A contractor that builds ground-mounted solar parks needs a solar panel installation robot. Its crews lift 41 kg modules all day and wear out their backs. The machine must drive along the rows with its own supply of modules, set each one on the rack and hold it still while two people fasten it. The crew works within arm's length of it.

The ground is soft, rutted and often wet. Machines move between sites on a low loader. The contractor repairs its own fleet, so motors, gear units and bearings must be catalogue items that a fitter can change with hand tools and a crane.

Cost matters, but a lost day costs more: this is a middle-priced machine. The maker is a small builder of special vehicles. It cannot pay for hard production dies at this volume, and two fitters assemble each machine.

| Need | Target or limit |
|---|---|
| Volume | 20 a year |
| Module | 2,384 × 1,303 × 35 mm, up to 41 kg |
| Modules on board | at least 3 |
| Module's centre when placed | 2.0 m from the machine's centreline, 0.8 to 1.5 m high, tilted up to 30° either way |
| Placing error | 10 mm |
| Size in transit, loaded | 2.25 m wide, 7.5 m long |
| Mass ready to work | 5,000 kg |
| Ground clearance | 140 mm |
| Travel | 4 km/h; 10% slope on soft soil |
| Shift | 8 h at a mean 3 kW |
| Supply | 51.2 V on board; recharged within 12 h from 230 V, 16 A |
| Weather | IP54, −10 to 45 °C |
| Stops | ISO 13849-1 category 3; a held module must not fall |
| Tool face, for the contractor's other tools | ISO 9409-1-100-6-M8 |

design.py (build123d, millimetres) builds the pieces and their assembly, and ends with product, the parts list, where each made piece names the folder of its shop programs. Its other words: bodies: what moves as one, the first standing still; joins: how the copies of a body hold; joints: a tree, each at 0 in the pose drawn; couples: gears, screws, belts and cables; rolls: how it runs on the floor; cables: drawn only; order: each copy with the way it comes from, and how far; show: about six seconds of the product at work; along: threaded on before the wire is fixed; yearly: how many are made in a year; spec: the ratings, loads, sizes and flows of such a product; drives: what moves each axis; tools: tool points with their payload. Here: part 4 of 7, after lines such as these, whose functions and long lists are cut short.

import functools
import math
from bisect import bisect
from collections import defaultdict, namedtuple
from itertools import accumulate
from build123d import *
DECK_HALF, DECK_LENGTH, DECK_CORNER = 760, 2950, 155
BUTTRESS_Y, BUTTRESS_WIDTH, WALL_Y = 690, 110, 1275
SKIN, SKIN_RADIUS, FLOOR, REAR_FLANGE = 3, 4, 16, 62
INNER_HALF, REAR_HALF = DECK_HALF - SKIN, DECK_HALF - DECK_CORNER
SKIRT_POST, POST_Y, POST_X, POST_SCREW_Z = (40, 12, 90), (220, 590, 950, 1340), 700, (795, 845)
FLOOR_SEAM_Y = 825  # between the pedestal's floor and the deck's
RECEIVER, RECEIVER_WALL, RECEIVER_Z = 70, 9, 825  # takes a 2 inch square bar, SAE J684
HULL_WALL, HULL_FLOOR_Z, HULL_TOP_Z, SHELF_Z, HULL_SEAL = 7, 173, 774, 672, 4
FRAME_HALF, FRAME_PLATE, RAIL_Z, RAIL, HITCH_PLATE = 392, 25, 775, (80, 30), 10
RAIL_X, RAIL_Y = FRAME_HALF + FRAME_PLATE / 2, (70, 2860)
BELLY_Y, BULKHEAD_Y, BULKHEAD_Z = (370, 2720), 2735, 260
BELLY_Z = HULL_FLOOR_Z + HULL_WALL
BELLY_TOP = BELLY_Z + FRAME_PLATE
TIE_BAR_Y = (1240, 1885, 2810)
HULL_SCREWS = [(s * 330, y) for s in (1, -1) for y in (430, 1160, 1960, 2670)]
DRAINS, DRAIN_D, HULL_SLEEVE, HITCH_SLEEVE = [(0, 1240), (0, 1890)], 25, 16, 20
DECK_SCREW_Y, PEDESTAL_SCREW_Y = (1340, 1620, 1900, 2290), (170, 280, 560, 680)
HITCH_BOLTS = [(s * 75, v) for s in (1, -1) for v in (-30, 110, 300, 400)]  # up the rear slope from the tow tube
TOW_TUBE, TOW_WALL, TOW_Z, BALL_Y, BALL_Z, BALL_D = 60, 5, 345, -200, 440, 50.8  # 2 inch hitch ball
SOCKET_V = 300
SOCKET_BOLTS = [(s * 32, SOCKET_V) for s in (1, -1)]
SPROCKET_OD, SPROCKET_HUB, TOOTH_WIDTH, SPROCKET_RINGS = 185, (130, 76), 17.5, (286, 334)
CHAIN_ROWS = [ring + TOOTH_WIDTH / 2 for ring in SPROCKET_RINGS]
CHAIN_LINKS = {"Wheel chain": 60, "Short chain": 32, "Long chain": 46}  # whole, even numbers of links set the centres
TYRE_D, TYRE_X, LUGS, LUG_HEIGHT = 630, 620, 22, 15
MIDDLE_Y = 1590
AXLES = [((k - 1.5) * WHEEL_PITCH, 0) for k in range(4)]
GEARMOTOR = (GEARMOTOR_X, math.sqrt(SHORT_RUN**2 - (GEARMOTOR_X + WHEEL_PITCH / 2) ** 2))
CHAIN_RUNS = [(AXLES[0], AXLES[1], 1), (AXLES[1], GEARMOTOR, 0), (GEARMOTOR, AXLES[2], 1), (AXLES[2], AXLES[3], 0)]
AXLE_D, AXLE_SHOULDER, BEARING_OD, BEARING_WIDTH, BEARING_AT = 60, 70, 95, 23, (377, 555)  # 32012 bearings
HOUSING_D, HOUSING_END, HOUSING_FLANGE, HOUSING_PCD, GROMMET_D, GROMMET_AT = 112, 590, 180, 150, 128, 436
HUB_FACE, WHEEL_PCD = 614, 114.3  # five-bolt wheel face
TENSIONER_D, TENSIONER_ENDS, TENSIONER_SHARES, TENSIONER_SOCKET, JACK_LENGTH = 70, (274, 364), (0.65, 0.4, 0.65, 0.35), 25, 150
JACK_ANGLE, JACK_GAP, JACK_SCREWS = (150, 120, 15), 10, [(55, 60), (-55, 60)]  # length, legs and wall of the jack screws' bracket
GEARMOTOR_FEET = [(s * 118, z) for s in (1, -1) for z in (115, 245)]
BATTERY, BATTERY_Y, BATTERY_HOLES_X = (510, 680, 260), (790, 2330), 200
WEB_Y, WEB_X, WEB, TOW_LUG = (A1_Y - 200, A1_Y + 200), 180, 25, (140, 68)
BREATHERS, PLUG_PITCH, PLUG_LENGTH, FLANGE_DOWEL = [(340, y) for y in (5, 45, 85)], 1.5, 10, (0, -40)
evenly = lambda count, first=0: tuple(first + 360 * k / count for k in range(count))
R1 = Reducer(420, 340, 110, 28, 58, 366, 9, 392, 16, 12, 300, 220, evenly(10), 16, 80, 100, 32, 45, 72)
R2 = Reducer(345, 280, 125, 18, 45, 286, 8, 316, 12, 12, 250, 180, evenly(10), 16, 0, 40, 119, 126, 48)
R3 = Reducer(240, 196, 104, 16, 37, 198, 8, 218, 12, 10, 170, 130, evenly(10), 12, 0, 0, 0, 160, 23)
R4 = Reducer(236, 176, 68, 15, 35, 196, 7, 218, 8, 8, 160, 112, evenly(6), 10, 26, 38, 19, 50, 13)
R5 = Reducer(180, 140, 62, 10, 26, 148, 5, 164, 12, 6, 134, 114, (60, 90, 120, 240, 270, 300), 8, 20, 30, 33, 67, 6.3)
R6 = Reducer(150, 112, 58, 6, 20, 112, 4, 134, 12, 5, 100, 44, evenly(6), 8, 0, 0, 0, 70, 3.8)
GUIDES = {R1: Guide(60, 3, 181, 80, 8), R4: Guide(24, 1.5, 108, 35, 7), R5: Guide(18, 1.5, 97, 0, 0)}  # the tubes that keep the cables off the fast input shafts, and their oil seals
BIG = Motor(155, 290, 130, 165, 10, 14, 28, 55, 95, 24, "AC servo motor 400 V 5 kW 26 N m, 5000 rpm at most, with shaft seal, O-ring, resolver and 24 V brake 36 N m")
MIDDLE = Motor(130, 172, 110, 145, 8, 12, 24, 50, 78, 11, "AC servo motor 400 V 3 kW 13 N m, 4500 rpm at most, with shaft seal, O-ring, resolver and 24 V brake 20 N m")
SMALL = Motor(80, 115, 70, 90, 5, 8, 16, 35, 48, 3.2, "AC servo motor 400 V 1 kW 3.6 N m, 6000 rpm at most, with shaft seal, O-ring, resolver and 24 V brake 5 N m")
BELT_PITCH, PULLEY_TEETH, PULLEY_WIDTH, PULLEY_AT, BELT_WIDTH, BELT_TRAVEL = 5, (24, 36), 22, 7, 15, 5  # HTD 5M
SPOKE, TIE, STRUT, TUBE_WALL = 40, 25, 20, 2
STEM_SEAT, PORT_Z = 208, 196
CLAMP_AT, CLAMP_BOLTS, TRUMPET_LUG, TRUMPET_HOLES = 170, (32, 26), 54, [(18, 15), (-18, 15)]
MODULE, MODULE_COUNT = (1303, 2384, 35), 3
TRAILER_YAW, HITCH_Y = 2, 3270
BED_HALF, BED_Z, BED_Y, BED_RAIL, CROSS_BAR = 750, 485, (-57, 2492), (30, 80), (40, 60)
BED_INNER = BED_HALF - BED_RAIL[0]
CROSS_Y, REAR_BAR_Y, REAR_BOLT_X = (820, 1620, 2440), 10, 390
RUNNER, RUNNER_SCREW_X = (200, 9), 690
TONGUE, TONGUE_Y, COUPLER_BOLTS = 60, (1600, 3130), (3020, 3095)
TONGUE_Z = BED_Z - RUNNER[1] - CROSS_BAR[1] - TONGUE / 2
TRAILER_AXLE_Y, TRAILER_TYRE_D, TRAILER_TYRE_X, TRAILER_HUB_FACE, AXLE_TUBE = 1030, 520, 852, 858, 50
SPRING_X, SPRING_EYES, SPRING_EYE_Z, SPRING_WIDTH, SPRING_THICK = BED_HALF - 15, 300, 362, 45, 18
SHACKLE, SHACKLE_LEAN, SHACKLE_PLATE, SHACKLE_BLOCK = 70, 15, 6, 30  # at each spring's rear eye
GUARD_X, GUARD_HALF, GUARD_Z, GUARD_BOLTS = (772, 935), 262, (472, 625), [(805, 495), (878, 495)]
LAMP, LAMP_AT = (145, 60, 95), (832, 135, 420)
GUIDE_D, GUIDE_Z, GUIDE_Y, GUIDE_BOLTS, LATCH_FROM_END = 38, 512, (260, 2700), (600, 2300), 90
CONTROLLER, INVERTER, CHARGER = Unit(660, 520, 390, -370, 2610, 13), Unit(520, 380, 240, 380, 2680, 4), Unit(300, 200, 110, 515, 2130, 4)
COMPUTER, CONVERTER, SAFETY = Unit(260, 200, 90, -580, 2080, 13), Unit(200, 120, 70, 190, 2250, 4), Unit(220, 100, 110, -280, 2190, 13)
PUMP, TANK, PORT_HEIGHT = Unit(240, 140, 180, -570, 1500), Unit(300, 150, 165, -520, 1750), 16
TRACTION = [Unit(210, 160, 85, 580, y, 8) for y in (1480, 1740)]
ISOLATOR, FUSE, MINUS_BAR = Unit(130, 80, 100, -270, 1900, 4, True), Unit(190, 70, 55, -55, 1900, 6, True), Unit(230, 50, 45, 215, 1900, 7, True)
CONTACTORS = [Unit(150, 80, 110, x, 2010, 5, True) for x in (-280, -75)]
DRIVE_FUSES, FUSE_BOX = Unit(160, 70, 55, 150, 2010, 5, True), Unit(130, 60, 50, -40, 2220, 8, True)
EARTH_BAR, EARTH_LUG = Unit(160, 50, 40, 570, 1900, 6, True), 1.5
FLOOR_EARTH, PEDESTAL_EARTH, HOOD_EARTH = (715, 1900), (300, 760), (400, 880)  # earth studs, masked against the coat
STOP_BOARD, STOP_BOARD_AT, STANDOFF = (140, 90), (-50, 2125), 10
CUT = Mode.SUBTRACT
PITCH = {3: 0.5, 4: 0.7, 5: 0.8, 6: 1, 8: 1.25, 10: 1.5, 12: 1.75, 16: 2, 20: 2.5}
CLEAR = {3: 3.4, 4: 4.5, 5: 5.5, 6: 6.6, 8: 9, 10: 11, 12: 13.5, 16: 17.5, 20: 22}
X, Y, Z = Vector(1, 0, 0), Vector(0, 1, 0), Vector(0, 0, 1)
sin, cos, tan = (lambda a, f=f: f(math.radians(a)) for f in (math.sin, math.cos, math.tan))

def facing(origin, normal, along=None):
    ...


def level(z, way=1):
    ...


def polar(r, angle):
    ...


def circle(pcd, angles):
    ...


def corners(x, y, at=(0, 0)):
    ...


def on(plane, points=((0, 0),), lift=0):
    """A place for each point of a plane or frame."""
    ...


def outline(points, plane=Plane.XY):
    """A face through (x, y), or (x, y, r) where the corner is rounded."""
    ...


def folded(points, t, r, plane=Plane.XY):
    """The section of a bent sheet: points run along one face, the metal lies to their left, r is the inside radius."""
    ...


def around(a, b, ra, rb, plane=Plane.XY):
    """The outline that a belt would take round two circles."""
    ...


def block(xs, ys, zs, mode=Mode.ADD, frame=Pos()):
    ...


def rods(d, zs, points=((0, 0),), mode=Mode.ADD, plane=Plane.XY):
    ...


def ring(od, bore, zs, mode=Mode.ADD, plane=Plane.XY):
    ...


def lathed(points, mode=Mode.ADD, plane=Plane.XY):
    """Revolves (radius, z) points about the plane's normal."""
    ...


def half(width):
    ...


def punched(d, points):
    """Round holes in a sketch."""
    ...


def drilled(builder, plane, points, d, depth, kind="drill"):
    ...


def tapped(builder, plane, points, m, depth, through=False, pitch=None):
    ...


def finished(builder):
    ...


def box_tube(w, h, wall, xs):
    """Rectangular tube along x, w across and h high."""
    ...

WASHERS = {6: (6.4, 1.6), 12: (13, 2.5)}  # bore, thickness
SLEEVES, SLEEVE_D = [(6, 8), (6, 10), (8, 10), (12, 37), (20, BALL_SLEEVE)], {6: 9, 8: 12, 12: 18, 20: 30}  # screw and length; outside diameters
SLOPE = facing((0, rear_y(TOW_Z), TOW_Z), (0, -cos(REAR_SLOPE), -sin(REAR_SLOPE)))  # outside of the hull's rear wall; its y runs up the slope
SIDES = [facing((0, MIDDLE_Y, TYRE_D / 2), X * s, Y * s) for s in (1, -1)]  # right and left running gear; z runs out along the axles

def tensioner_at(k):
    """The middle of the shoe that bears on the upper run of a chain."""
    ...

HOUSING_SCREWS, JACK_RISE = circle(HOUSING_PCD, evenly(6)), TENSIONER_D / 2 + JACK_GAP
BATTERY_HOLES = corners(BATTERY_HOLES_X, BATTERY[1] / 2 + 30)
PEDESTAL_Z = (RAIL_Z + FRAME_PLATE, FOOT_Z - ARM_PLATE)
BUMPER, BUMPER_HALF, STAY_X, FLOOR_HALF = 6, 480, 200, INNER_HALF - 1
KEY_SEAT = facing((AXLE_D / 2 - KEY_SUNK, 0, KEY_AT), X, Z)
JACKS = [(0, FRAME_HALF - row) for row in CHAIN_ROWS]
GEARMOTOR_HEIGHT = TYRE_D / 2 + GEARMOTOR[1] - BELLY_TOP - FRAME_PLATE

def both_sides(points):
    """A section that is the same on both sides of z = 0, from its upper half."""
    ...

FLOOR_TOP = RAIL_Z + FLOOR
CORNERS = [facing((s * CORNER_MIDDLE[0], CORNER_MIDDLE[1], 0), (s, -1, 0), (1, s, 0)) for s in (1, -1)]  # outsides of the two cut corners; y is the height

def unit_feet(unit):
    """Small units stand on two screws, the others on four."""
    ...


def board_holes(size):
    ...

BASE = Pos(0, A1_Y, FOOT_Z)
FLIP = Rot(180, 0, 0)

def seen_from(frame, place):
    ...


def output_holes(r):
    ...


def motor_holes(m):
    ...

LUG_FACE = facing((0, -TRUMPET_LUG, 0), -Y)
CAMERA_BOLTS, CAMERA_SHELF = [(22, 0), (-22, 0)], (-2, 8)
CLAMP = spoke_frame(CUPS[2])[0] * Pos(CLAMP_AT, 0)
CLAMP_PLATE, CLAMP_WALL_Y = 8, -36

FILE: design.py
GRIPPER_TRUMPET = CLAMP * Pos(0, CLAMP_WALL_Y - CLAMP_PLATE - TRUMPET_LUG, -SPOKE / 2 - 14) * FLIP


def make_conduit_bracket():
    back, wall = -SPOKE / 2 - CLAMP_PLATE, CLAMP_WALL_Y
    with BuildPart() as bracket:
        block(half(92), (wall, 35), (back, -SPOKE / 2))
        block(half(92), (wall - CLAMP_PLATE, wall), (back - 38, -SPOKE / 2))
        for x in (-46, 40):
            extrude(outline([(wall, back), (20, back), (wall, back - 38)], Plane.YZ.offset(x)), 6, X)
        rods(CLEAR[6], (back, 0), corners(*CLAMP_BOLTS), CUT)
        rods(SLEEVE_D[6] + 0.3, (0, CLAMP_PLATE), TRUMPET_HOLES, CUT, seen_from(CLAMP, GRIPPER_TRUMPET * LUG_FACE.location))
    return finished(bracket)


def make_clamp_plate():
    with BuildPart() as plate:
        with BuildSketch():
            RectangleRounded(88, 76, 5)
        extrude(amount=CLAMP_PLATE)
        tapped(plate, level(CLAMP_PLATE), corners(*CLAMP_BOLTS), 6, CLAMP_PLATE, through=True)
    return finished(plate)


# ================================================================ Trailer
TRAILER = Pos(0, BALL_Y) * Rot(0, 0, TRAILER_YAW) * Pos(0, -HITCH_Y)
RAIL_BOTTOM, TRAILER_AXLE_Z = BED_Z - BED_RAIL[1], TRAILER_TYRE_D / 2


def make_bed_rail():
    with BuildPart() as rail:
        box_tube(*BED_RAIL, 2.5, BED_Y)
    return finished(rail)


def make_rail_cap():
    with BuildPart() as cap:
        with BuildSketch():
            RectangleRounded(*BED_RAIL, 3.75)
            punched(8, [(0, -22)])  # drain
        extrude(amount=3)
    return finished(cap)


def make_cross_bar():
    with BuildPart() as bar:
        box_tube(*CROSS_BAR, 3, half(2 * BED_INNER))
        tapped(bar, level(CROSS_BAR[1] / 2), [(s * RUNNER_SCREW_X, 0) for s in (1, -1)], 5, 3, through=True)
    return finished(bar)


def make_rear_bar():
    with BuildPart() as bar:
        box_tube(*CROSS_BAR, 3, half(2 * BED_INNER))
        for s, d in ((-1, CLEAR[12]), (1, SLEEVE_D[12] + 0.2)):
            drilled(bar, facing((0, s * CROSS_BAR[0] / 2, 0), Y * s), [(REAR_BOLT_X, 0), (-REAR_BOLT_X, 0)], d, 3)
    return finished(bar)


def make_runner():
    with BuildPart() as runner:
        with BuildSketch():
            add(outline([(x, y) for x, y in ((REAR_BAR_Y + CROSS_BAR[0] / 2 + 2, 26), (REAR_BAR_Y + CROSS_BAR[0] / 2 + 2, 26 - RUNNER[0]), (CROSS_Y[-1] + 30, 26 - RUNNER[0]), (CROSS_Y[-1] + 30, 26))]))
            punched(6.5, [(y, 0) for y in CROSS_Y])
        extrude(amount=RUNNER[1] / 2, both=True)
    return finished(runner)


def make_tongue():
    with BuildPart() as tongue:
        box_tube(TONGUE, TONGUE, 3, TONGUE_Y)
        drilled(tongue, facing((0, -TONGUE / 2, 0), -Y), [(y, 0) for y in COUPLER_BOLTS], CLEAR[12], TONGUE)
    return finished(tongue)


def make_coupler():
    """About the ball's centre."""
    top, side = TONGUE_Z + TONGUE / 2 - BALL_Z, TONGUE / 2 + 0.3
    with BuildPart() as coupler:
        Sphere(34)
        extrude(outline([(-280, top - 52), (-130, top - 52), (-90, -12), (0, -12), (0, 22), (-120, 22), (-170, top + 4), (-280, top + 4)], Plane.YZ), side + 4, X, both=True)
        block(half(2 * side), (-290, -60), (top - 60, top), CUT)
        block(half(22), (-150, -30), (22, 36))  # latch lever
        block(half(100), half(100), (-40, -12), CUT)
        Sphere(BALL_D / 2 + 0.2, mode=CUT)
        rods(CLEAR[12], half(80), [(y - HITCH_Y, TONGUE_Z - BALL_Z) for y in COUPLER_BOLTS], CUT, Plane.YZ)
    return coupler.part


def make_hitch_ball():
    seat_z = TOW_Z + TOW_TUBE / 2 - BALL_Z
    with BuildPart() as ball:
        Sphere(BALL_D / 2)
        lathed([(0, seat_z - TOW_TUBE - 27), (10, seat_z - TOW_TUBE - 27), (10, seat_z), (26, seat_z), (26, seat_z + 8), (13, seat_z + 18, 8), (13, 0), (0, 0)])
    return ball.part


HANGER_HALF = SPRING_WIDTH / 2 + 0.5
SHACKLE_PIVOT = (SHACKLE * sin(SHACKLE_LEAN) - SPRING_EYES, RAIL_BOTTOM - SHACKLE_BLOCK / 2)  # y from the axle, z
REAR_EYE = (-SPRING_EYES, SHACKLE_PIVOT[1] - SHACKLE * cos(SHACKLE_LEAN))


def make_spring_hanger():
    """About the spring's front eye."""
    top, x = RAIL_BOTTOM - SPRING_EYE_Z, HANGER_HALF + 4
    with BuildPart() as hanger:
        extrude(folded([(x, -20), (x, top), (-x, top), (-x, -20)], 4, 4, Plane.XZ), 24, Y, both=True)
        rods(CLEAR[12], half(80), mode=CUT, plane=Plane.YZ)
    return finished(hanger)


def make_shackle_block():
    """Welded across under the rail."""
    with BuildPart() as pivot:
        block(half(2 * HANGER_HALF), half(SHACKLE_BLOCK), half(SHACKLE_BLOCK))
        drilled(pivot, facing((HANGER_HALF, 0, 0), X), [(0, 0)], 12.5, 2 * HANGER_HALF)
    return finished(pivot)


def make_shackle():
    """Swings back as the spring flattens."""
    with BuildPart() as link:
        with BuildSketch():
            add(around((0, 0), (SHACKLE, 0), 15, 15))
        extrude(amount=SHACKLE_PLATE)
        drilled(link, level(SHACKLE_PLATE), [(0, 0), (SHACKLE, 0)], 12.5, SHACKLE_PLATE)
    return finished(link)


def make_leaf_spring():
    """Under the axle, about its middle."""
    low, front, rear = -AXLE_TUBE / 2, SPRING_EYE_Z - TRAILER_AXLE_Z, REAR_EYE[1] - TRAILER_AXLE_Z
    upper = [(-SPRING_EYES, rear - 10), (-150, low + 16, 400), (-50, low, 60), (50, low, 60), (150, low + 22, 400), (SPRING_EYES, front - 10)]
    lower = [(SPRING_EYES + 4, front - 17), (156, low + 8, 400), (52, low - SPRING_THICK, 60), (-52, low - SPRING_THICK, 60), (-156, low + 2, 400), (-SPRING_EYES - 4, rear - 17)]
    with BuildPart() as spring:
        extrude(outline([p[:2] + (p[2] / 2,) if len(p) > 2 else p for p in upper + lower], Plane.YZ), SPRING_WIDTH / 2, X, both=True)
        eyes = [(SPRING_EYES, front), (-SPRING_EYES, rear)]
        rods(36, half(SPRING_WIDTH), eyes, plane=Plane.YZ)
        rods(12.3, half(SPRING_WIDTH), eyes, CUT, Plane.YZ)
    return spring.part


U_LEGS, TIE_PLATE = (SPRING_WIDTH / 2 + 7, AXLE_TUBE / 2 + 5.5), 6
TIE_PLATE_Z = -AXLE_TUBE / 2 - SPRING_THICK - TIE_PLATE


def make_u_bolt():
    y, top, tip = U_LEGS[1], AXLE_TUBE / 2 + 5, TIE_PLATE_Z - 16
    with BuildPart() as bolt:
        with BuildLine(Plane.YZ) as path:
            FilletPolyline((-y, tip), (-y, top), (y, top), (y, tip), radius=8)
        with BuildSketch(level(tip)):
            with Locations((0, -y)):
                Circle(5)
        sweep(path=path.line)
    return bolt.part


def make_tie_plate():
    with BuildPart() as plate:
        with BuildSketch():
            RectangleRounded(2 * U_LEGS[0] + 32, 2 * U_LEGS[1] + 32, 8)
            punched(CLEAR[10], corners(*U_LEGS))
        extrude(amount=TIE_PLATE)
    return finished(plate)


def make_trailer_axle():
    with BuildPart() as axle:
        box_tube(AXLE_TUBE, AXLE_TUBE, 3, half(2 * SPRING_X + 90))
        for s in (1, -1):
            lathed([(0, SPRING_X + 40), (24, SPRING_X + 40), (24, 800), (13, 800), (13, 900), (19, 900), (19, 912), (0, 912)], plane=facing((0, 0, 0), X * s))
    return axle.part


def make_trailer_hub():
    face = TRAILER_HUB_FACE
    with BuildPart() as hub:
        lathed([(13.1, 800.2), (32, 800.2), (34, face - 14), (70, face - 14), (70, face), (30, face), (29, 905), (25, 905), (25, 936, 4), (0, 936), (0, 912.2), (19.2, 912.2), (19.2, 899.8), (13.1, 899.8)])
        rods(12, (face - 14, face), circle(WHEEL_PCD, evenly(5, 90)), CUT)
    return hub.part


def make_trailer_rim():
    face = TRAILER_HUB_FACE - TRAILER_TYRE_X
    with BuildPart() as rim:
        lathed(both_sides([(138, 18), (149, 26), (149, 54), (168, 54), (168, 51), (152, 51), (152, 24), (141, 16)]))
        lathed([(30.3, face), (76, face), (100, face + 12), (139, face + 2), (139, face + 6), (100, face + 16), (75, face + 4), (30.3, face + 4)])
        rods(CLEAR[12], (face, face + 5), circle(WHEEL_PCD, evenly(5, 90)), CUT)
        for angle in evenly(8):
            extrude(outline([(88, 0, 5), (128, -27, 7), (128, 27, 7)], facing((0, 0, face - 1), Z, polar(1, angle))), 20, Z, mode=CUT)
    return rim.part


def make_trailer_tyre():
    r = TRAILER_TYRE_D / 2
    grooves = [p for z in (30, 10) for p in ((r - z * z / 500, z + 2), (r - 6, z + 1.5), (r - 6, z - 1.5), (r - z * z / 500, z - 2))]
    with BuildPart() as tyre:
        lathed(both_sides([(r - 14, 36), (205, 53), (170, 42), (152, 42), (152, 51), (170, 51), (205, 63, 60), (r - 4, 50, 10), *grooves]))
        with Locations(*[Rot(0, 0, angle) * Pos(r, 0, s * 52) for angle in evenly(48) for s in (1, -1)]):
            Box(22, 3, 26, mode=CUT)  # notches in the shoulders
    return tyre.part


def make_mudguard():
    """Along x from its inner edge, about the wheel's centre line."""
    (low, top), y, width = GUARD_Z, GUARD_HALF, GUARD_X[1] - GUARD_X[0]
    arch = lambda inset: outline([(inset - y, low), (y - inset, low), (y - inset, low + 52 - inset / 2, 30), (y - 130, top - inset, 200 - inset), (130 - y, top - inset, 200 - inset), (inset - y, low + 52 - inset / 2, 30)], Plane.YZ)
    with BuildPart() as guard:
        extrude(arch(0), width, X)
        fillet([e for e in guard.faces().sort_by(Axis.X)[-1].edges() if e.center().Z > low + 1], 22)
        extrude(arch(4), width - 22, X, mode=CUT)
        extrude(arch(26), width, X, mode=CUT)
        rods(CLEAR[10], half(2 * y + 2), [(x - GUARD_X[0], z) for x, z in GUARD_BOLTS], CUT, Plane.XZ)
    return guard.part


def make_guard_bracket():
    with BuildPart() as bracket:
        with BuildSketch():
            add(outline([(BED_HALF, RAIL_BOTTOM + 35), (BED_HALF + 22, RAIL_BOTTOM + 35, 5), (BED_HALF + 26, GUARD_Z[0] + 4, 8), (905, GUARD_Z[0] + 4, 5), (905, GUARD_Z[0] + 42, 5), (BED_HALF, GUARD_Z[0] + 42, 14)]))
            punched(CLEAR[10], GUARD_BOLTS)
        extrude(amount=2.5, both=True)
    return finished(bracket)


LAMP_BOLTS = [(25, 0), (-25, 0)]


def make_lamp_bracket():
    """About the lamp's back; the hood reaches over it."""
    width, depth, height = LAMP
    with BuildPart() as bracket:
        extrude(folded([(3, -height / 2), (3, height / 2 + 9), (-depth - 8, height / 2 + 9)], 3, 3, Plane.YZ), LAMP_AT[0] - BED_HALF, X, both=True)
        rods(CLEAR[6], (-3, 0), LAMP_BOLTS, CUT, Plane.XZ)
    return finished(bracket)


def make_tail_lamp():
    width, depth, height = LAMP
    with BuildPart() as lamp:
        block(half(width), (-depth, 0), half(height))
        fillet(lamp.edges().filter_by(Axis.Y), 6)
        with Locations((0, -depth, 0)), GridLocations(9, 0, 14, 1):
            Box(2, 2, height - 14, mode=CUT)
        rods(6, (0, 12), LAMP_BOLTS, CUT, Plane.XZ)
    return lamp.part


GUIDE_X = BED_HALF - GUIDE_D / 2


def make_guide_bracket():
    """From the bolt, down and back to the rail's side."""
    with BuildPart() as bracket:
        with BuildSketch():
            drop = GUIDE_Z - RAIL_BOTTOM - 8
            add(outline([(-165, -drop, 4), (-85, -drop, 4), (50, 28, 4), (-6, 28, 4)]))
            punched(CLEAR[10], [(0, 0)])
        extrude(amount=2.5, both=True)
    return finished(bracket)


LATCH_SCREWS = (-22, 22)


def latch_places():
    return [GUIDE_Y[0] + LATCH_FROM_END, GUIDE_Y[1] - LATCH_FROM_END]


def make_guide_bar():
    with BuildPart() as bar:
        ring(GUIDE_D, GUIDE_D - 4, GUIDE_Y, plane=facing((0, 0, 0), X))
        side = facing((0, -GUIDE_D / 2, 0), -Y)
        drilled(bar, side, [(y, 0) for y in GUIDE_BOLTS], CLEAR[10], GUIDE_D)
        drilled(bar, side, [(y + u, 0) for y in latch_places() for u in LATCH_SCREWS], 3.9, 4)
    return finished(bar)


def make_bar_plug():
    with BuildPart() as plug:
        lathed([(0, -14), (GUIDE_D / 2 - 2.5, -14), (GUIDE_D / 2 - 1.98, -12), (GUIDE_D / 2 - 1.98, 0), (GUIDE_D / 2, 0), (GUIDE_D / 2, 5, 4), (0, 5)])
    return plug.part


def make_toggle_latch():
    with BuildPart() as latch:
        block(half(110), half(34), (0, 3))
        for s in (1, -1):
            extrude(outline([(-55, 3), (55, 3), (55, 10), (10, 24), (-55, 24, 6)], Plane.XZ.offset(s * 15)), 2, -Y * s)
            block((-95, -40), (s * 17, s * 22), (10, 15))
        block((-100, -95), half(44), (10, 15))
        block((-52, -34), half(34), (20, 24))
        block((34, 55), half(34), (3, 10))
        rods(CLEAR[5], (0, 3), [(u, 0) for u in LATCH_SCREWS], CUT)
    return latch.part


MODULE_WALL, GLASS_INSET, GLASS_Z = 7, 9, (MODULE[2] - 6.5, MODULE[2] - 2)


def make_module_frame():
    width, length, height = MODULE
    with BuildPart() as frame:
        block(half(width), (0, length), (0, height))
        chamfer(frame.edges().filter_by(Axis.Z, reverse=True), 1.2)
        for inset, zs in ((30, (0, 2)), (MODULE_WALL, (2, height - 2)), (12, (height - 2, height))):
            block(half(width - 2 * inset), (inset, length - inset), zs, CUT)
    return frame.part


def make_module_glass():
    width, length, _ = MODULE
    with BuildPart() as glass:
        block(half(width - 2 * GLASS_INSET), (GLASS_INSET, length - GLASS_INSET), GLASS_Z)
    return glass.part


def make_module_seal():
    """The silicone bed round the glass, which squeezes it by a fifth."""
    width, length, _ = MODULE
    with BuildPart() as seal:
        for inset, mode in ((MODULE_WALL, Mode.ADD), (GLASS_INSET + 0.5, CUT)):
            block(half(width - 2 * inset), (inset, length - inset), GLASS_Z, mode)
    return seal.part


# ================================================================ Parts list
PIECES = {}
STEEL, SHEET, BAR, EXTRUDED = "structural steel S355", "aluminium 5052-H32", "aluminium 6061-T6", "aluminium 6063-T6"
WHITE, BLACK, GLOSS_BLACK, DARK, BARE = "white paint", "#1c1c1e paint", "black paint", "black plastic", "aluminium"


def made(material, finish, *names):
    for name in names:
        PIECES[name] = {"folder": name.lower().replace(" ", "_"), "material": material, "finish": finish}


def bought(name, what, material, finish, grams, *threads, **more):
    PIECES[name] = {"bought": what, "material": material, "finish": finish, "grams": round(grams), **more}
    if threads:
        PIECES[name]["threads"] = [thread for row in threads for thread in row]


def threads(m, plane, points, depth, male=False, pitch=None):
    return [{"male": male, "d": m, "pitch": pitch or PITCH[m], "from": xyz(a), "to": xyz(b)} for a, b in zip(on(plane, points), on(plane, points, -depth))]


def xyz(place):
    return [round(v, 3) for v in (place.position if isinstance(place, Location) else place)]


CENTRE = [(0, 0)]
made("HDPE", DARK, "Hull")
made(STEEL, BLACK, "Frame plate", "Frame rail", "Belly plate", "Bulkhead", "Tie bar", "Drive tray", "Nose plate", "Hitch plate", "Tow tube", "Jack bracket")
made(STEEL, BLACK, "Arm plate", "Cross web", "Long web", "Pedestal floor", "Tow lug", "Bumper plate", "Bumper stay", "Receiver", "Deck floor", "Skirt post")
PIECES["Jack bracket"]["threads"] = threads(20, level(JACK_ANGLE[2]), JACKS, JACK_ANGLE[2])
made(STEEL, "blackened steel", "Axle housing", "Bearing spacer")
made(STEEL, "zinc steel", "Wheel flange", "Axle washer", "Hull washer")
made("alloy steel 42CrMo4", "zinc steel", "Axle")
made("steel C45", "blackened steel", "Sprocket", "Motor sprocket")
made("acetal (POM)", "white plastic", "Tensioner")
made(SHEET, BARE, "Right side", "Left side", "Deck top", "Rear plate", "Fan wall", "Front plate", "Buttress strip", "Buttress cheek", "Roof", "Lid", "Grab rail")
made(EXTRUDED, BARE, "Lid rib", "Drip rail")
made(SHEET, WHITE, "Service panel", "Socket door")
made("foam", "black rubber", "Lid gasket", "Panel gasket", "Valve gasket", "Shoulder gasket", "Elbow gasket", "Rear gasket", "Wrist gasket", "Hand gasket")  # closed-cell EPDM
made("FR4", "green plastic", "Stop board", "Valve board")
made("ductile iron", GLOSS_BLACK, "Base")
made("ductile iron", WHITE, "Column", "Upper arm")
made("aluminium A356", WHITE, "Elbow housing", "Forearm tube", "Wrist body", "Wrist cover", "Hand")
made(BAR, WHITE, "Gear case", "Shoulder cover", "Elbow cover", "Hand cover")
made("case-hardening steel 16MnCr5", "steel", "Pinion", "A1 gear", "A2 gear", "A4 pinion", "A4 gear")
made("stainless steel 304", "stainless steel", "Tool flange", "A1 guide tube", "A4 guide tube", "A5 guide tube")
made(STEEL, BLACK, "Resolver bracket", "Holder plate")
made("PA12", WHITE, "Rear cover")
made("PA12", DARK, "Connector box", "Cable clip", "Long upper corner", "Long lower corner", "Short upper corner", "Short lower corner", "Centre can", "Valve box", "Valve lid")
made("PA12", DARK, "Right tie clamp", "Left tie clamp", "Apex block", "Conduit bracket")
made(BAR, BARE, "Motor plate", "Adapter", "Hub back", "Hub front", "Cheek", "Tapped cheek")
made(BAR, BLACK, "Clamp plate")
made(EXTRUDED, BARE, "Long spoke", "Short spoke", "Long tie", "Outrigger tie", "Short tie", "Slant strut", "Camera stay")
made("brass C360", "brass", "Cup stem")
made("acetal (POM)", DARK, "Shade")
made(STEEL, BLACK, "Bed rail", "Rail cap", "Cross bar", "Rear bar", "Tongue", "Spring hanger", "Shackle block", "Guard bracket", "Lamp bracket", "Guide bracket", "Guide bar")
made(STEEL, "zinc steel", "Tie plate", "Shackle")
made("plywood", "birch", "Runner")

for part, grams in (("Bearing inner", 390), ("Bearing outer", 200)):
    bought(part, "taper roller bearing 32012 X, 60 x 95 x 23, greased, with sealing ring", "bearing steel 100Cr6", "steel", grams)
bought("Bearing shim", "set of shim rings DIN 988 60 x 75, 0.9 to 1.9 in steps of 0.05", "steel", "steel", 12)
bought("Axle seal", "radial shaft seal 70 x 95 x 10 NBR", "rubber NBR", "black rubber", 55)
bought("Grommet", "rubber bush 110 x 128 EPDM", "rubber EPDM", "black rubber", 100)
bought("Axle key", "parallel key DIN 6885 A 18 x 11 x 80", "steel C45", "steel", 118)
for name, links in CHAIN_LINKS.items():
    bought(name, f"roller chain ANSI 100 heavy, through-hardened pins, 30 kN working load, {links} links, 44.5 over its pins, closed by a riveted link", "alloy steel 42CrMo4", "blackened steel", 150 * links)
bought("Traction motor", "geared traction motor 48 V 8 kW, 1500 N m at its splined output 8 x 56 x 65, with encoder and spring brake 2400 N m", "steel", "dark grey paint", 58000)
bought("Traction shaft", PIECES["Traction motor"]["bought"], "steel", "steel", 6300, threads(16, level(BEARING_AT[0] - 1), CENTRE, 36))
bought("Hull seal", "foam sealing strip EPDM 8 x 6, self-adhesive", "foam", "black rubber", 60)
bought("Hitch sleeve", "spacer sleeve 13 x 20 x 7", "steel", "zinc steel", 10)
for m, length in SLEEVES:
    bought(f"Sleeve M{m}x{length}", f"spacer sleeve {m + 0.5} x {SLEEVE_D[m]} x {length}", "steel", "zinc steel", round(math.pi / 4 * (SLEEVE_D[m] ** 2 - (m + 0.5) ** 2) * length * 0.00785))
bought("Drain valve", "duckbill drain valve 25 EPDM", "rubber EPDM", "black rubber", 9)
bought("Plate seal", "gap seal, T section, EPDM", "rubber EPDM", "black rubber", 150)
bought("Drive tyre", "wheel 25 x 12-9, lugged 12-ply tyre for 1200 kg at 10 km/h on a steel rim, 5 on 114.3", "rubber", "#3a3632 rubber", 13000)
bought("Drive rim", PIECES["Drive tyre"]["bought"], "steel", BLACK, 3600)
bought("Battery", "battery pack LiFePO4 51.2 V 300 Ah 15360 Wh with 350 A fuse, management, protection and thermistors", "steel", "dark grey paint", 125000)
bought("Trailer socket", "trailer socket 7 pole with flap", "PA6", "#c0281e plastic", 110)
bought("Tow ring", "lifting eye M20, forged", "steel", BLACK, 850, threads(20, Plane.XY, CENTRE, 26, True))
bought("Corner radar", "safety radar sensor 24 V 4 W IP67, two switching outputs and CAN", "PBT-GF30", DARK, 320)
bought("Switch panel", "keypad with display, 24 V 3 W IP67, CAN", "PC", "#33353a plastic", 420)
bought("Fan", "fan 120 x 38, 24 V 7 W IP55", "PBT-GF30", DARK, 260)
bought("Filter frame", "fan filter 120 with mat", "PA6", "#55534e plastic", 30)
bought("Filter mat", PIECES["Filter frame"]["bought"], "foam", "#b49c74 plastic", 4)
bought("Outlet louvre", "exhaust filter 320 x 190 IP54, louvre with mat", "ASA", "#55534e plastic", 330)
bought("Outlet mat", PIECES["Outlet louvre"]["bought"], "foam", "#b49c74 plastic", 14)
bought("Socket panel", "service socket panel IP67 with caps: teach pendant, Ethernet and USB", "PA6", DARK, 300)
bought("Safety edge", "pressure-sensitive safety bumper 840 x 60 x 100, 24 V", "foam", "black rubber", 900)
bought("Antenna", "GNSS antenna, multi-band RTK, 5 V, stud M16", "PC", "white plastic", 400, threads(16, Plane.XY, CENTRE, 20, True))
BARREL = threads(22, Plane.XY, CENTRE, 15, True, 1.5)
bought("Stop button", "emergency stop button 22 mm, two NC contacts, 24 V 6 A", "PA6", "#d01818 plastic", 70, BARREL)
bought("Reset button", "push button 22 mm IP67, one NO contact, 24 V 6 A", "PA6", "#1848c0 plastic", 50, BARREL)
bought("Stop receiver", "radio emergency stop receiver 24 V 2 W IP67, two channels, with a transmitter for each of the crew", "PC", DARK, 250, BARREL)
bought("Main switch", "main switch 22 mm, lockable, 60 V 10 A", "PA6", "#d01818 plastic", 90, BARREL)
bought("Charge inlet", "charging inlet 230 V 16 A IP67 with cap", "PA6", DARK, 120, BARREL)
bought("Device nut", "lock nut M22 x 1.5", "PA6", DARK, 2, threads(22, level(6), CENTRE, 6, pitch=1.5))
ELECTRICS = {"Arm controller": ([CONTROLLER], "robot controller 3 x 400 V 12 kVA, six servo drivers 64 A peak, brake outputs, safe torque off", 60000),
             "Arm inverter": ([INVERTER], "inverter 48 V to 3 x 400 V 12 kVA with earth-leakage monitor", 42000),
             "Charger": ([CHARGER], "battery charger 230 V to 58 V 55 A", 6500),
             "Computer": ([COMPUTER], "vision computer 24 V 120 W with GNSS receiver, inertial unit, radio modem, CAN, digital inputs and outputs, and PoE Ethernet switch", 4500),
             "Converter": ([CONVERTER], "DC converter 48 V to 24 V 40 A with enable input", 2200),
             "Traction inverter": (TRACTION, "traction inverter 48 V 450 A peak with CAN, brake output and safe torque off", 3200),
             "Isolator": ([ISOLATOR], "battery isolator 60 V 1000 A, lockable", 1500),
             "Contactor": (CONTACTORS, "contactor 48 V 800 A, 1500 A for 30 s, with precharge and mirror contact, coil 24 V 0.3 A", 2400),
             "Drive fuses": ([DRIVE_FUSES], "fuse holder 80 V with three 300 A fuses", 700),
             "Minus bar": ([MINUS_BAR], "covered bus bar 1000 A, seven studs", 900),
             "Earth bar": ([EARTH_BAR], "protective earth bar, six terminals for 16 mm2", 300),
             "Fuse box": ([FUSE_BOX], "blade fuse box 24 V, seven ways of 2 to 15 A, with return bar", 250),
             "Safety controller": ([SAFETY], "safety controller 24 V 8 W, PL e: pulse-tested two-channel inputs, monitored reset, feedback loop, two delayed outputs", 900),
             "Fuse": ([FUSE], "fuse 80 V 600 A in its holder, with 30 A and 80 A branches", 400),
             "Vacuum pump": ([PUMP], "vacuum pump 24 V 200 W, 100 l/min, with check valve", 7000),
             "Vacuum tank": ([TANK], "vacuum reservoir 5 l with filter", 2500)}
for name, (_, what, grams) in ELECTRICS.items():
    bought(name, what, "aluminium", "grey paint", grams)
bought("Earth lug", "tinned ring lug 16 mm2 M6, with a toothed contact face", "copper", "nickel", 9)
bought("Board spacer", "spacer M3 x 10", "brass C360", "nickel", 2)

REDUCERS = {1: (R1, None), 2: (R2, None), 3: (R3, MIDDLE), 4: (R4, None), 5: (R5, None), 6: (R6, SMALL)}
for (k, (r, motor)), grams in zip(REDUCERS.items(), (3600, 2750, 520, 500, 270, 150)):
    what = f"cycloidal reducer {r.flange} mm, {r.ratio}:1, with angular-contact main bearings, lip seals and O-rings"
    bought(f"A{k} reducer case", what, "steel", WHITE, 480 * r.kg, *[threads(motor.m, level(-r.length, -1), motor_holes(motor), 14 if motor is SMALL else 20)] if motor else [])
    bought(f"A{k} reducer output", what, "steel", "steel", 520 * r.kg - grams, threads(r.out_m, Plane.XY, output_holes(r), 2 * r.out_m))
    bought(f"A{k} reducer input", what, "steel", "steel", grams)
MOTORS = {BIG: "Large", MIDDLE: "Middle", SMALL: "Small"}
for m, size in MOTORS.items():
    bought(f"{size} motor stator", m.name, "steel", BLACK, 750 * m.kg)
    bought(f"{size} motor rotor", m.name, "steel", "steel", 250 * m.kg)
for k, guide in ((1, GUIDES[R1]), (4, GUIDES[R4])):
    bought(f"A{k} tube seal", f"radial shaft seal {guide.d} x {guide.seal} x {guide.seal_width} NBR", "rubber NBR", "black rubber", guide.d / 2)
bought("Screw plug", "screw plug DIN 906 M16 x 1.5, with sealant", "steel", "zinc steel", 13, threads(16, Plane.XY, CENTRE, PLUG_LENGTH, True, PLUG_PITCH))
bought("Breather", "press-in membrane vent 12 IP67", "TPE", "grey plastic", 2)
bought("Hose grommet", "rubber grommet 36 x 40 EPDM", "rubber EPDM", "black rubber", 7)
bought("Cable grommet", "split cable grommet 50, seven holes, EPDM", "rubber EPDM", "black rubber", 26)
for name, teeth, flanges in zip(("Motor pulley", "Reducer pulley"), PULLEY_TEETH, ("with", "without")):
    bought(name, f"toothed pulley HTD 5M, {teeth} teeth, 15 wide, keyed, {flanges} flanges", "steel", "blackened steel", 7 * teeth)
bought("Wrist belt", "toothed belt HTD 540-5M-15", "rubber CR", "black rubber", 32)
bought("Resolver box", "resolver converter 24 V 10 W IP67", "aluminium", BLACK, 1300)
bought("Trumpet", "conduit holder NW 48 with trumpet", "PA6", DARK, 260, threads(6, LUG_FACE, TRUMPET_HOLES, 13))
bought("End trumpet", "conduit set NW 48: corrugated conduit with clamped trumpet and two protectors", "PA6", DARK, 260, threads(6, LUG_FACE, TRUMPET_HOLES, 13))
for name, grams in (("Conduit end", 260), ("Protector", 130)):
    bought(name, PIECES["End trumpet"]["bought"], "PA6", DARK, grams)

bought("Push fitting", "push-in fitting M8 for 8 mm tube", "brass C360", "nickel", 12, threads(8, Plane.XY, CENTRE, 6, True))
for name, what, colour in (("Suction cup", "NBR", "#2a2c9c rubber"), ("Centre cup", "non-marking HNBR", "#a9adb2 rubber")):
    bought(name, f"flat suction cup 130 mm {what}, M16", "rubber NBR", colour, 170, threads(16, level(STEM_SEAT, -1), CENTRE, 16))
bought("Valve manifold", "vacuum manifold, two 3/2 valves 24 V 2.5 W, five check valves and a vacuum switch", "aluminium", BARE, 210)
bought("Cable entry", "cable entry plate 52 x 44 IP65, seven holes", "TPE", DARK, 14)
bought("Camera", "stereo camera 4 W IP67, Ethernet with PoE", "aluminium", BLACK, 230, threads(5, level(0, -1), CAMERA_BOLTS, 10))

bought("Hitch ball", "ball hitch 2 inch, ball and coupler", "steel", "chrome", 1200, threads(20, level(TOW_Z - TOW_TUBE / 2 - BALL_Z), CENTRE, 27, True))
bought("Coupler", PIECES["Hitch ball"]["bought"], "steel", "zinc steel", 1900)
bought("Leaf spring", "trailer leaf spring, 600 between eyes, 450 kg", "spring steel", BLACK, 3900)
bought("U-bolt", "square U-bolt M10 x 51", "steel", "zinc steel", 130, threads(10, level(TIE_PLATE_Z + 4), [(0, s * U_LEGS[1]) for s in (1, -1)], 20, True))
bought("Trailer axle", "trailer axle 900 kg with two hubs on taper roller bearings, 5 on 114.3", "steel", BLACK, 9500)
bought("Trailer hub", PIECES["Trailer axle"]["bought"], "cast iron", "zinc steel", 3200, threads(12, level(TRAILER_HUB_FACE), circle(WHEEL_PCD, evenly(5, 90)), 14))
bought("Trailer tyre", "trailer wheel 4.80-12, tyre on a spoked steel rim", "rubber", "black rubber", 3800)
bought("Trailer rim", PIECES["Trailer tyre"]["bought"], "steel", "#b8bbbf paint", 3900)
bought("Mudguard", "mudguard for 12 inch wheels", "HDPE", "#2b2c2f plastic", 900)
bought("Tail lamp", "LED tail lamp 24 V 3 W", "acrylic", "#d0140f plastic", 260, threads(6, facing((0, 0, 0), Y), LAMP_BOLTS, 12))
bought("Bar plug", "ribbed tube plug 38", "LDPE", DARK, 8)
bought("Toggle latch", "toggle latch 150 for stack straps", "steel", "zinc steel", 190)
bought("Module frame", "solar module 2384 x 1303 x 35", "aluminium", BARE, 4000, prop=True)
bought("Module glass", PIECES["Module frame"]["bought"], "glass", "#2b2f4a plastic", 34000, prop=True)
bought("Module seal", PIECES["Module frame"]["bought"], "silicone", "white rubber", 80, prop=True)

KINDS = {"ISO4762": "Cap screw", "ISO7380": "Button screw", "ISO4017": "Bolt", "TAPPING": "Tapping screw", "ISO4032": "Nut", "ISO7040": "Lock nut", "ISO7089": "Washer", "CLINCH": "Clinch nut", "ISO2338": "Dowel"}
DRY_SCREWS = ("ISO7380 M6x16", "ISO4762 M6x12")  # thread lock would craze the keypads and the lamps, and insulate the earth studs


# ================================================================ Places, in the order of assembly
PLACES, BODIES, JOINS = defaultdict(list), {"carrier": []}, []


def fit(name, body, *places):
    """Notes copies of a piece on a body, and gives their names."""
    norm, _, size = name.partition(" ")
    if norm in KINDS:
        lock = ", thread lock" * (norm in ("ISO4762", "ISO7380", "ISO4017") and name not in DRY_SCREWS)
        PIECES[name := f"{KINDS[norm]} {size}{lock}"] = {"bought": f"{norm} {size}", **({} if norm == "ISO2338" else {"finish": "zinc flake"})}
    names = [f"{name}-{len(PLACES[name]) + k + 1}" for k in range(len(places))]
    PLACES[name] += [place.location if isinstance(place, Plane) else place for place in places]
    BODIES.setdefault(body, []).extend(names)
    return names


def way(place, axis=Z):
    """A direction of a plane or frame, in the product."""
    place = place.location if isinstance(place, Plane) else place
    return (place * Pos(axis)).position - place.position


def put(copies, toward=None, travel=0, then=(), **more):
    """then: the further moves by which it would leave."""
    if then:
        return {"put": copies, "path": [xyz(move) for move in (toward * travel, *then)]}
    return {"put": copies, **({"from": xyz(toward), "travel": travel} if toward else {}), **more}


def group(name, steps, toward=None, travel=0, **more):
    return [{"group": name, "steps": steps}, put([f"@{name}"], toward, travel, **more)]


def screws(name, body, plane, points=CENTRE, lift=0, travel=None, then=()):
    """The step that puts in screws or nuts, which bear on the plane and come from its normal."""
    return put(fit(name, body, *on(plane, points, lift)), way(plane), travel or float(name.partition("x")[2] or 30) + 5, then)


def washed(name, body, plane, points=CENTRE):
    m = int(name.split("M")[1].partition("x")[0])
    return [screws(f"ISO7089 M{m}", body, plane, points), screws(name, body, plane, points, WASHERS[m][1])]


def sleeved(name, body, plane, points, length):
    """Screws through a printed piece that lies on the plane; steel sleeves take their force."""
    m = int(name.split("M")[1].partition("x")[0])
    return [put(fit(f"Sleeve M{m}x{length}", body, *on(plane, points)), way(plane), 80), screws(name, body, plane, points, length)]


def join(kind, firsts, seconds):
    JOINS.extend([a, b, kind] for a in firsts for b in seconds)


def flipped(place, lift=0):
    return (place.location if isinstance(place, Plane) else place) * Pos(0, 0, lift) * FLIP


def clinch_nuts(sheet, plane, points):
    step = screws("CLINCH M6", "carrier", plane, points)
    join("press", step["put"], sheet)
    return step


ALONG, HERE, HANDS = Rot(0, 0, 90), Pos(), {1: "right", -1: "left"}

def frame_steps():
    """MIG fillet welds throughout."""
    belly, tray = fit("Belly plate", "carrier", Pos(0, 0, BELLY_Z)), fit("Drive tray", "carrier", Pos(0, MIDDLE_Y, BELLY_TOP))
    plates = fit("Frame plate", "carrier", SIDES[0].offset(FRAME_HALF), SIDES[0].offset(-FRAME_HALF - FRAME_PLATE))
    ends = fit("Nose plate", "carrier", SLOPE.offset(-HULL_WALL - FRAME_PLATE)) + fit("Bulkhead", "carrier", facing((0, BULKHEAD_Y + FRAME_PLATE, 0), -Y))
    rails = fit("Frame rail", "carrier", *[Pos(s * RAIL_X, 0, RAIL_Z) * ALONG for s in HANDS])
    ties = fit("Tie bar", "carrier", *[Pos(0, y, RAIL_Z - RAIL[1] / 2) for y in TIE_BAR_Y])
    for a, b in ((plates, belly + ends), (tray, belly), (rails[:1], plates[:1]), (rails[1:], plates[1:]), (ties, rails)):
        join("weld", a, b)
    frame = [put(plates[:1]), put(belly, -X, 60), put(ends, -X, 60), put(plates[1:], -X, 60), put(tray, Z, 600), put(rails, Z, 60), put(ties, Z, 60)]
    under = level(HULL_FLOOR_Z, -1), [(x, -y) for x, y in HULL_SCREWS]
    hull, drains, seal = fit("Hull", "carrier", HERE), fit("Drain valve", "carrier", *on(level(HULL_FLOOR_Z), DRAINS)), fit("Hull seal", "carrier", HERE)
    plate, tube = fit("Hitch plate", "carrier", SLOPE), fit("Tow tube", "carrier", Pos(0, BALL_Y, TOW_Z) * ALONG)
    join("press", drains, hull)
    join("weld", plate, tube)
    return [*group("frame", frame), *group("hull", [put(hull), put(drains, Z, 30), put(seal, Z, 20)], -Z, 640), put(fit("Hull washer", "carrier", *on(*under)), -Z, 20), screws("ISO4017 M10x30", "carrier", *under, 4),
            put(fit("Hitch sleeve", "carrier", *on(SLOPE, HITCH_BOLTS)), way(SLOPE), 20), *group("hitch", [put(plate), put(tube, -Y, 60)], -Y, 400), screws("ISO4762 M12x40", "carrier", SLOPE, HITCH_BOLTS, HITCH_PLATE),
            put(fit("Trailer socket", "carrier", *on(SLOPE, [(0, SOCKET_V)], HITCH_PLATE)), way(SLOPE), 40), screws("ISO4762 M6x14", "carrier", SLOPE, SOCKET_BOLTS, HITCH_PLATE + 6)]


SPROCKETS, CHAINS, TYRES = {}, {}, {}


def axle_steps(s, k):
    frame, wheel = on(SIDES[s < 0], [AXLES[k]])[0], f"{HANDS[s]} wheel {k + 1}"
    at, out = (lambda z: frame * Pos(0, 0, z)), X * s
    housing, axle, flange = fit("Axle housing", "carrier", frame), fit("Axle", wheel, frame), fit("Wheel flange", wheel, at(HUB_FACE))
    outer, inner = fit("Bearing outer", "carrier", *map(at, BEARING_AT)), fit("Bearing inner", wheel, *map(at, BEARING_AT))
    seal, grommet = fit("Axle seal", "carrier", at(HOUSING_END - 11)), fit("Grommet", "carrier", at(GROMMET_AT))
    SPROCKETS[s, AXLES[k]] = sprocket = fit("Sprocket", wheel, frame)
    join("press", housing, outer + seal + grommet)
    join("press", axle, inner)
    join("weld", axle, flange)  # preheated fillet weld
    up = [Y * math.copysign(200, s * AXLES[k][0])] * (k in (1, 2)) + [Z * 700]  # past the tie bars
    return [put(housing, -out, 235, up), screws("ISO4017 M12x35", "carrier", flipped(frame, BEARING_AT[0]), HOUSING_SCREWS, 0, 60, up), put(grommet, out, 190),
            put([outer[0], inner[0]], -out, 50, up), put(fit("Bearing shim", wheel, at(BEARING_AT[0] + BEARING_WIDTH)), out, 210), put(fit("Bearing spacer", wheel, frame), out, 210),
            put([outer[1], inner[1]], out, 50), put(seal, out, 30),
            *group(f"{wheel} axle", [put(axle), put(flange, out, 40)], out, 320),
            put(fit("Axle key", wheel, frame * KEY_SEAT.location), way(frame, X), 20, [-out * 110, *up]), put(sprocket, -out, 100, up),
            put(fit("Axle washer", wheel, at(SPROCKET_RINGS[0])), -out, 20, up), screws("ISO4762 M16x35", wheel, flipped(frame, SPROCKET_RINGS[0] - 8), then=up)]


def traction_steps(s):
    side, shaft_body = SIDES[s < 0], f"{HANDS[s]} drive"
    frame = on(side, [GEARMOTOR])[0]
    motor, shaft = fit("Traction motor", "carrier", frame), fit("Traction shaft", shaft_body, frame)
    SPROCKETS[s, GEARMOTOR] = sprocket = fit("Motor sprocket", shaft_body, frame)
    steps = [put(motor + shaft), put(sprocket, X * s, 100), put(fit("Axle washer", shaft_body, flipped(frame, BEARING_AT[0])), X * s, 20), screws("ISO4762 M16x35", shaft_body, frame, lift=BEARING_AT[0] + 8)]
    feet = frame * facing((0, 18 - GEARMOTOR_HEIGHT, 0), Y).location
    return [*group(shaft_body, steps, -X * s, 50, then=[Z * 650]), screws("ISO4762 M16x40", "carrier", feet, [(x, -z) for x, z in GEARMOTOR_FEET], 0, 600)]


def chain_steps(s):
    """The jack screws are set from above, through the floor's hatch."""
    side, steps, wall = SIDES[s < 0], [], JACK_ANGLE[2]
    for k, (name, (a, b, row)) in enumerate(zip(("Wheel chain", "Short chain", "Long chain", "Wheel chain"), CHAIN_RUNS)):
        CHAINS[s, a, b] = chain = fit(name, "carrier", *on(side, [a], CHAIN_ROWS[row]))
        x, y = tensioner_at(k)
        bracket, up = side.location * Pos(x, y + JACK_RISE, FRAME_HALF) * Rot(-90, 0, 0), [Y * math.copysign(130, -s * x)] * (k in (1, 2)) + [Z * 500]
        jacks = [put(fit("Jack bracket", "carrier", bracket)), screws("ISO4032 M20", "carrier", bracket, JACKS, wall), screws(f"ISO4017 M20x{JACK_LENGTH}", "carrier", bracket, JACKS, JACK_LENGTH - JACK_GAP - TENSIONER_SOCKET)]
        steps += [put(chain, in_place="wound"), put(fit("Tensioner", "carrier", side.location * Pos(x, y)), Z, 120, [-X * s * 10, *up]), *group(f"{HANDS[s]} jack {k + 1}", jacks, Z, 40, then=[-X * s * 35, *up]),
                  screws("ISO4762 M16x35", "carrier", bracket * facing((0, wall, 0), Y).location, [(u, -v) for u, v in JACK_SCREWS], 0, 60, [Z * 90, -X * s * 90, *up])]
    return steps


def wheel_steps(s, k):
    wheel, frame = f"{HANDS[s]} wheel {k + 1}", on(SIDES[s < 0], [AXLES[k]], TYRE_X)[0]
    TYRES[wheel] = fit("Drive tyre", wheel, Pos(frame.position) * facing((0, 0, 0), X).location)  # the lugs point the same way on both sides
    return [put(TYRES[wheel] + fit("Drive rim", wheel, frame), X * s, 200), screws("ISO4017 M12x20", wheel, frame, circle(WHEEL_PCD, evenly(5, 90)), HUB_FACE - TYRE_X + 5)]


EARTH_STUDS = {"pedestal": Pos(*PEDESTAL_EARTH, PEDESTAL_Z[0]), "floor": Pos(*FLOOR_EARTH, FLOOR_TOP), "hood": facing((HOOD_EARTH[0], WALL_Y + SKIN, HOOD_EARTH[1]), Y, -X).location}


def earth_steps(name):
    return cover_steps("Earth lug", "carrier", EARTH_STUDS[name], "ISO4762 M6x12", CENTRE, EARTH_LUG)


BATTERIES = [Pos(0, y, BELLY_TOP) * Rot(0, 0, turn) for y, turn in zip(BATTERY_Y, (0, 180))]


def battery_steps():
    return [step for frame in BATTERIES for step in (put(fit("Battery", "carrier", frame), Z, 600), screws("ISO4762 M10x25", "carrier", frame, BATTERY_HOLES, 6))]


def skirt_posts(ys):
    return fit("Skirt post", "carrier", *[facing((s * INNER_HALF, y, RAIL_Z), X * s, Z) for s in HANDS for y in ys])


def pedestal_steps():
    """MIG fillet welds throughout."""
    floor, posts = fit("Pedestal floor", "carrier", Pos(0, 0, RAIL_Z)), skirt_posts([y for y in POST_Y if y < FLOOR_SEAM_Y])
    lugs = fit("Tow lug", "carrier", *[corner.offset(-SKIN - FRAME_PLATE) for corner in CORNERS])
    webs = fit("Cross web", "carrier", *[facing((0, y, PEDESTAL_Z[0]), -Y) for y in WEB_Y])
    ribs = fit("Long web", "carrier", *[facing((s * WEB_X, sum(WEB_Y) / 2, sum(PEDESTAL_Z) / 2), X) for s in HANDS])
    plate, stays = fit("Arm plate", "carrier", BASE), fit("Bumper stay", "carrier", *[facing((s * STAY_X, 0, 0), X) for s in HANDS])
    bumper, receiver = fit("Bumper plate", "carrier", facing((0, SKIN + BUMPER, 0), -Y)), fit("Receiver", "carrier", Pos(0, 0, RECEIVER_Z) * ALONG)
    for a, b in ((webs, ribs + plate), (ribs, plate), (webs[:1] + bumper, stays + receiver), (floor, webs + ribs + stays + bumper + receiver + lugs + posts)):
        join("weld", a, b)
    steps = [put(floor), put(webs + lugs + posts, Z, 100), put(ribs, Z, 240), put(plate, Z, 60), put(stays + receiver, -Y, 280), put(bumper, -Y, 80)]
    return [*group("pedestal", steps, Z, 80), screws("ISO4762 M16x45", "carrier", level(PEDESTAL_Z[0]), [(s * RAIL_X, y) for s in HANDS for y in PEDESTAL_SCREW_Y]), *earth_steps("pedestal")]


def floor_steps():
    """The floor with its welded posts, and the electrics on it."""
    floor, top = fit("Deck floor", "carrier", Pos(0, 0, RAIL_Z)), level(FLOOR_TOP)
    posts = skirt_posts([y for y in POST_Y if y > FLOOR_SEAM_Y]) + fit("Skirt post", "carrier", *[facing((s * POST_X, DECK_LENGTH - SKIN, RAIL_Z), Y, Z) for s in HANDS])
    join("weld", floor, posts)
    join("glue", ["Hull seal-1"], floor + ["Pedestal floor-1"])
    steps = [*group("floor", [put(floor), put(posts, Z, 100)], Z, 80), screws("ISO4762 M8x30", "carrier", top, [(s * RAIL_X, y) for s in HANDS for y in DECK_SCREW_Y]), *earth_steps("floor")]
    for name, (units, _, _) in ELECTRICS.items():
        steps += [put(fit(name, "carrier", *on(top, [(u.x, u.y) for u in units])), Z, 480), screws("ISO4762 M6x14", "carrier", top, [(u.x + x, u.y + y) for u in units for x, y in unit_feet(u)], 4)]
    board = Pos(*STOP_BOARD_AT, FLOOR_TOP + STANDOFF)
    return [*steps, put(fit("Board spacer", "carrier", *on(board, board_holes(STOP_BOARD), -STANDOFF)), Z, 480), put(fit("Stop board", "carrier", board), Z, 480), screws("ISO4762 M3x16", "carrier", board, board_holes(STOP_BOARD), 1.6)]


FRONT = facing((0, DECK_LENGTH, 0), Y, -X)  # seen from outside: x runs to the carrier's left, y up
FLANKS = {s: facing((s * DECK_HALF, 0, 0), X * s, Y * s) for s in HANDS}


def mirrored(s, points):
    return [(s * u, z) for u, z in points]
